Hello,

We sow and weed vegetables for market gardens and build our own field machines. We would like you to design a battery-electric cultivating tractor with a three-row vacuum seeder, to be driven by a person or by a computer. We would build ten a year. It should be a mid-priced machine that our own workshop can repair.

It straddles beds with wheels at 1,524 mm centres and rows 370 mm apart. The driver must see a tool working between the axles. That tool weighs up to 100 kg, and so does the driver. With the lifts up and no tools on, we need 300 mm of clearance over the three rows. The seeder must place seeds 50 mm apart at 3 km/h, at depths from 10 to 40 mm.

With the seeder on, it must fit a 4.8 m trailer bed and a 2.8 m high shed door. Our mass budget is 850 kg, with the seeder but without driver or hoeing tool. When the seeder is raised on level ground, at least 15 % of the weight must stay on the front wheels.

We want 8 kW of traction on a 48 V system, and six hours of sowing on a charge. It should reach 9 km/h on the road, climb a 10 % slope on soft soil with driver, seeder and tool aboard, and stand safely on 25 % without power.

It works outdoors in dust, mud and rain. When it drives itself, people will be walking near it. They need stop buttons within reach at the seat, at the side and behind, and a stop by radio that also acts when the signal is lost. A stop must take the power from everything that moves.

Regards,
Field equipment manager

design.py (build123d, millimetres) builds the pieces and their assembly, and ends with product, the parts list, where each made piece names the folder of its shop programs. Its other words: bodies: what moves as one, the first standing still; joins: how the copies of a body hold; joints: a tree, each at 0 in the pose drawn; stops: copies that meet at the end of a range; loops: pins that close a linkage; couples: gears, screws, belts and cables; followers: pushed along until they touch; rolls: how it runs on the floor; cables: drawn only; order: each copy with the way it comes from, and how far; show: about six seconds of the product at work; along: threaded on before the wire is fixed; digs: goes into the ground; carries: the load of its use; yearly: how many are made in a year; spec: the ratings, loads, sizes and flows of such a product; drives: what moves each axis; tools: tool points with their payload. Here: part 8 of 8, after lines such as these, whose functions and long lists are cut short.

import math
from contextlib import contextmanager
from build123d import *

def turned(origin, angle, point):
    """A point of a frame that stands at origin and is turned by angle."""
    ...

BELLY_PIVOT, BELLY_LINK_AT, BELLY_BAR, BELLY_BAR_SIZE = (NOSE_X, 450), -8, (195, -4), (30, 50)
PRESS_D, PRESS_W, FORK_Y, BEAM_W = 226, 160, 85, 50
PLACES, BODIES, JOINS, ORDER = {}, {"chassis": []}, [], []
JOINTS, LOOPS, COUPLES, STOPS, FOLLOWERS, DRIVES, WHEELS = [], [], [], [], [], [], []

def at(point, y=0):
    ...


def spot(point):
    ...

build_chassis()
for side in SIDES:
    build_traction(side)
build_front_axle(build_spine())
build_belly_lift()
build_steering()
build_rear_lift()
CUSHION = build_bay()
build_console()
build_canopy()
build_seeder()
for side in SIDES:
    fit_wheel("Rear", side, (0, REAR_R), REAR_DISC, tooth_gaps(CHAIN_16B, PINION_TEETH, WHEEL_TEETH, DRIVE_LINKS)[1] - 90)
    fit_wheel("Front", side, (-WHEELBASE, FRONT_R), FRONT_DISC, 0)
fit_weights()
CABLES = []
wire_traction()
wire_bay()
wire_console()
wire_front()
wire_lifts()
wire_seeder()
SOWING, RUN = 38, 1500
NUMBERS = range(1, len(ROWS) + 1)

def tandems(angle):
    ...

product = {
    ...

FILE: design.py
    "stops": STOPS,
    "loops": LOOPS,
    "couples": COUPLES,
    "followers": FOLLOWERS,
    "drives": DRIVES,
    # With the seeder raised the front weights keep a fifth of the weight on the front wheels; a belly tool adds 75 kg to them.
    # While the seeder is up the inverters keep to the motors' rated torque, which leaves half of that load on them.
    # The spring brakes, 1260 N m in all, need no power: they slow the tractor with seeder and driver by 3.3 m/s2, and hold it on a 35 % slope.
    "rolls": {"along": [-1, 0, 0], "wheels": WHEELS},
    "digs": [f"{name}-{number}" for name in ("Opener keel", "Opener cheek") for number in range(1, len(PLACES[name]) + 1)],
    "tools": [{"on": "Tool hook-1", "at": spot(at(turned(BELLY_PIVOT, BELLY_LINK_AT, (380, -14)))), "payload_kg": 100}],
    "carries": [{"on": [CUSHION], "newtons": 1000}],
    # 51.2 V, 220 A steady and 400 A peak: two fused packs in parallel (plus on the upper contacts of each, minus on the lower), main breaker, contactor, then one inverter a side; each inverter feeds
    #   its motor's three phases, and by a second cable its brake, encoder and winding sensor. The converter hangs on the left inverter's
    #   studs, behind its own fuse. The packs are charged at their own sockets, by a charger that stays in the shed.
    # 13.8 V, 60 A from the converter and 240 A peak from the auxiliary battery, through the drive contactor to the fuse block: the tractor's
    #   controller board (5 A), each pump on its own leads (70 A, its start relay on the motor), the front cable (65 A) and the seeder's plug (45 A), each behind a fuse of its own.
    # The battery's post has a fuse for each lead: 300 A to that contactor, 80 A to the converter, and 30 A through the main breaker's second pole
    #   to the control fuse block, which feeds only safety relay, radio, receiver and computer.
    # The front cable ends at the steering controller, which drives the steering motor (60 A), works the front unit's start relay and valve
    #   coils, and reads the kingpin's angle sensor and the belly cylinder's position sensor.
    # The tractor's board reads five analogue signals (speed lever 2, joystick 2, rear cylinder) and six contacts (lift switches 4, parking switch, key), works the
    #   rear unit's relay and coils, and joins inverters, steering controller, computer and seeder by CAN. The seeder's board sets the speeds of seed
    #   motor and blower, whose own drivers take their current past it. Cameras, and the receiver with its antenna and radio, go to the computer.
    # The five stop buttons, the seeder's three stop stations (through the implement connector, whose cap bridges it when there is no implement)
    #   and the key lie in the safety relay's loop. At manual the key puts the seat switch in it, and at automatic the radio's
    #   safety contacts, which open at the remote stop or when its signal is lost. The relay feeds the coils of both contactors: when it drops, the
    #   brakes and load-holding valves close, and traction, steering motor, pumps and seeder have no supply.
    # Air at 60 mbar below the outside runs from the discs' cells through meters, hoses and manifold to the blower, and oil from each power
    #   unit to its cylinder and back; their hoses are listed here as cables
    "cables": CABLES,
    "order": ORDER,
    "show": [
        {"move": {"rear lift": SOWING, **tandems(11.7), "belly lift": 50, "front axle": 0}, "seconds": 1.5},
        {"move": {"roll": RUN, "seed drive": 720, **{f"row {number} {end} press wheel": round(360 * RUN / math.pi / PRESS_D) for number in NUMBERS for end in ("front", "rear")}}, "seconds": 2.5, "steady": True},
        {"move": {"rear lift": -40, **tandems(0), "belly lift": -25, "front axle": 0}, "seconds": 1.5},
        {"move": {"steering": 500, "roll": RUN + 400, "front axle": 0}, "seconds": 1.5},
    ],
    "spec": {"grams": 850000, "volts": 48, "watts": 8000, "run_hours": 6},
}
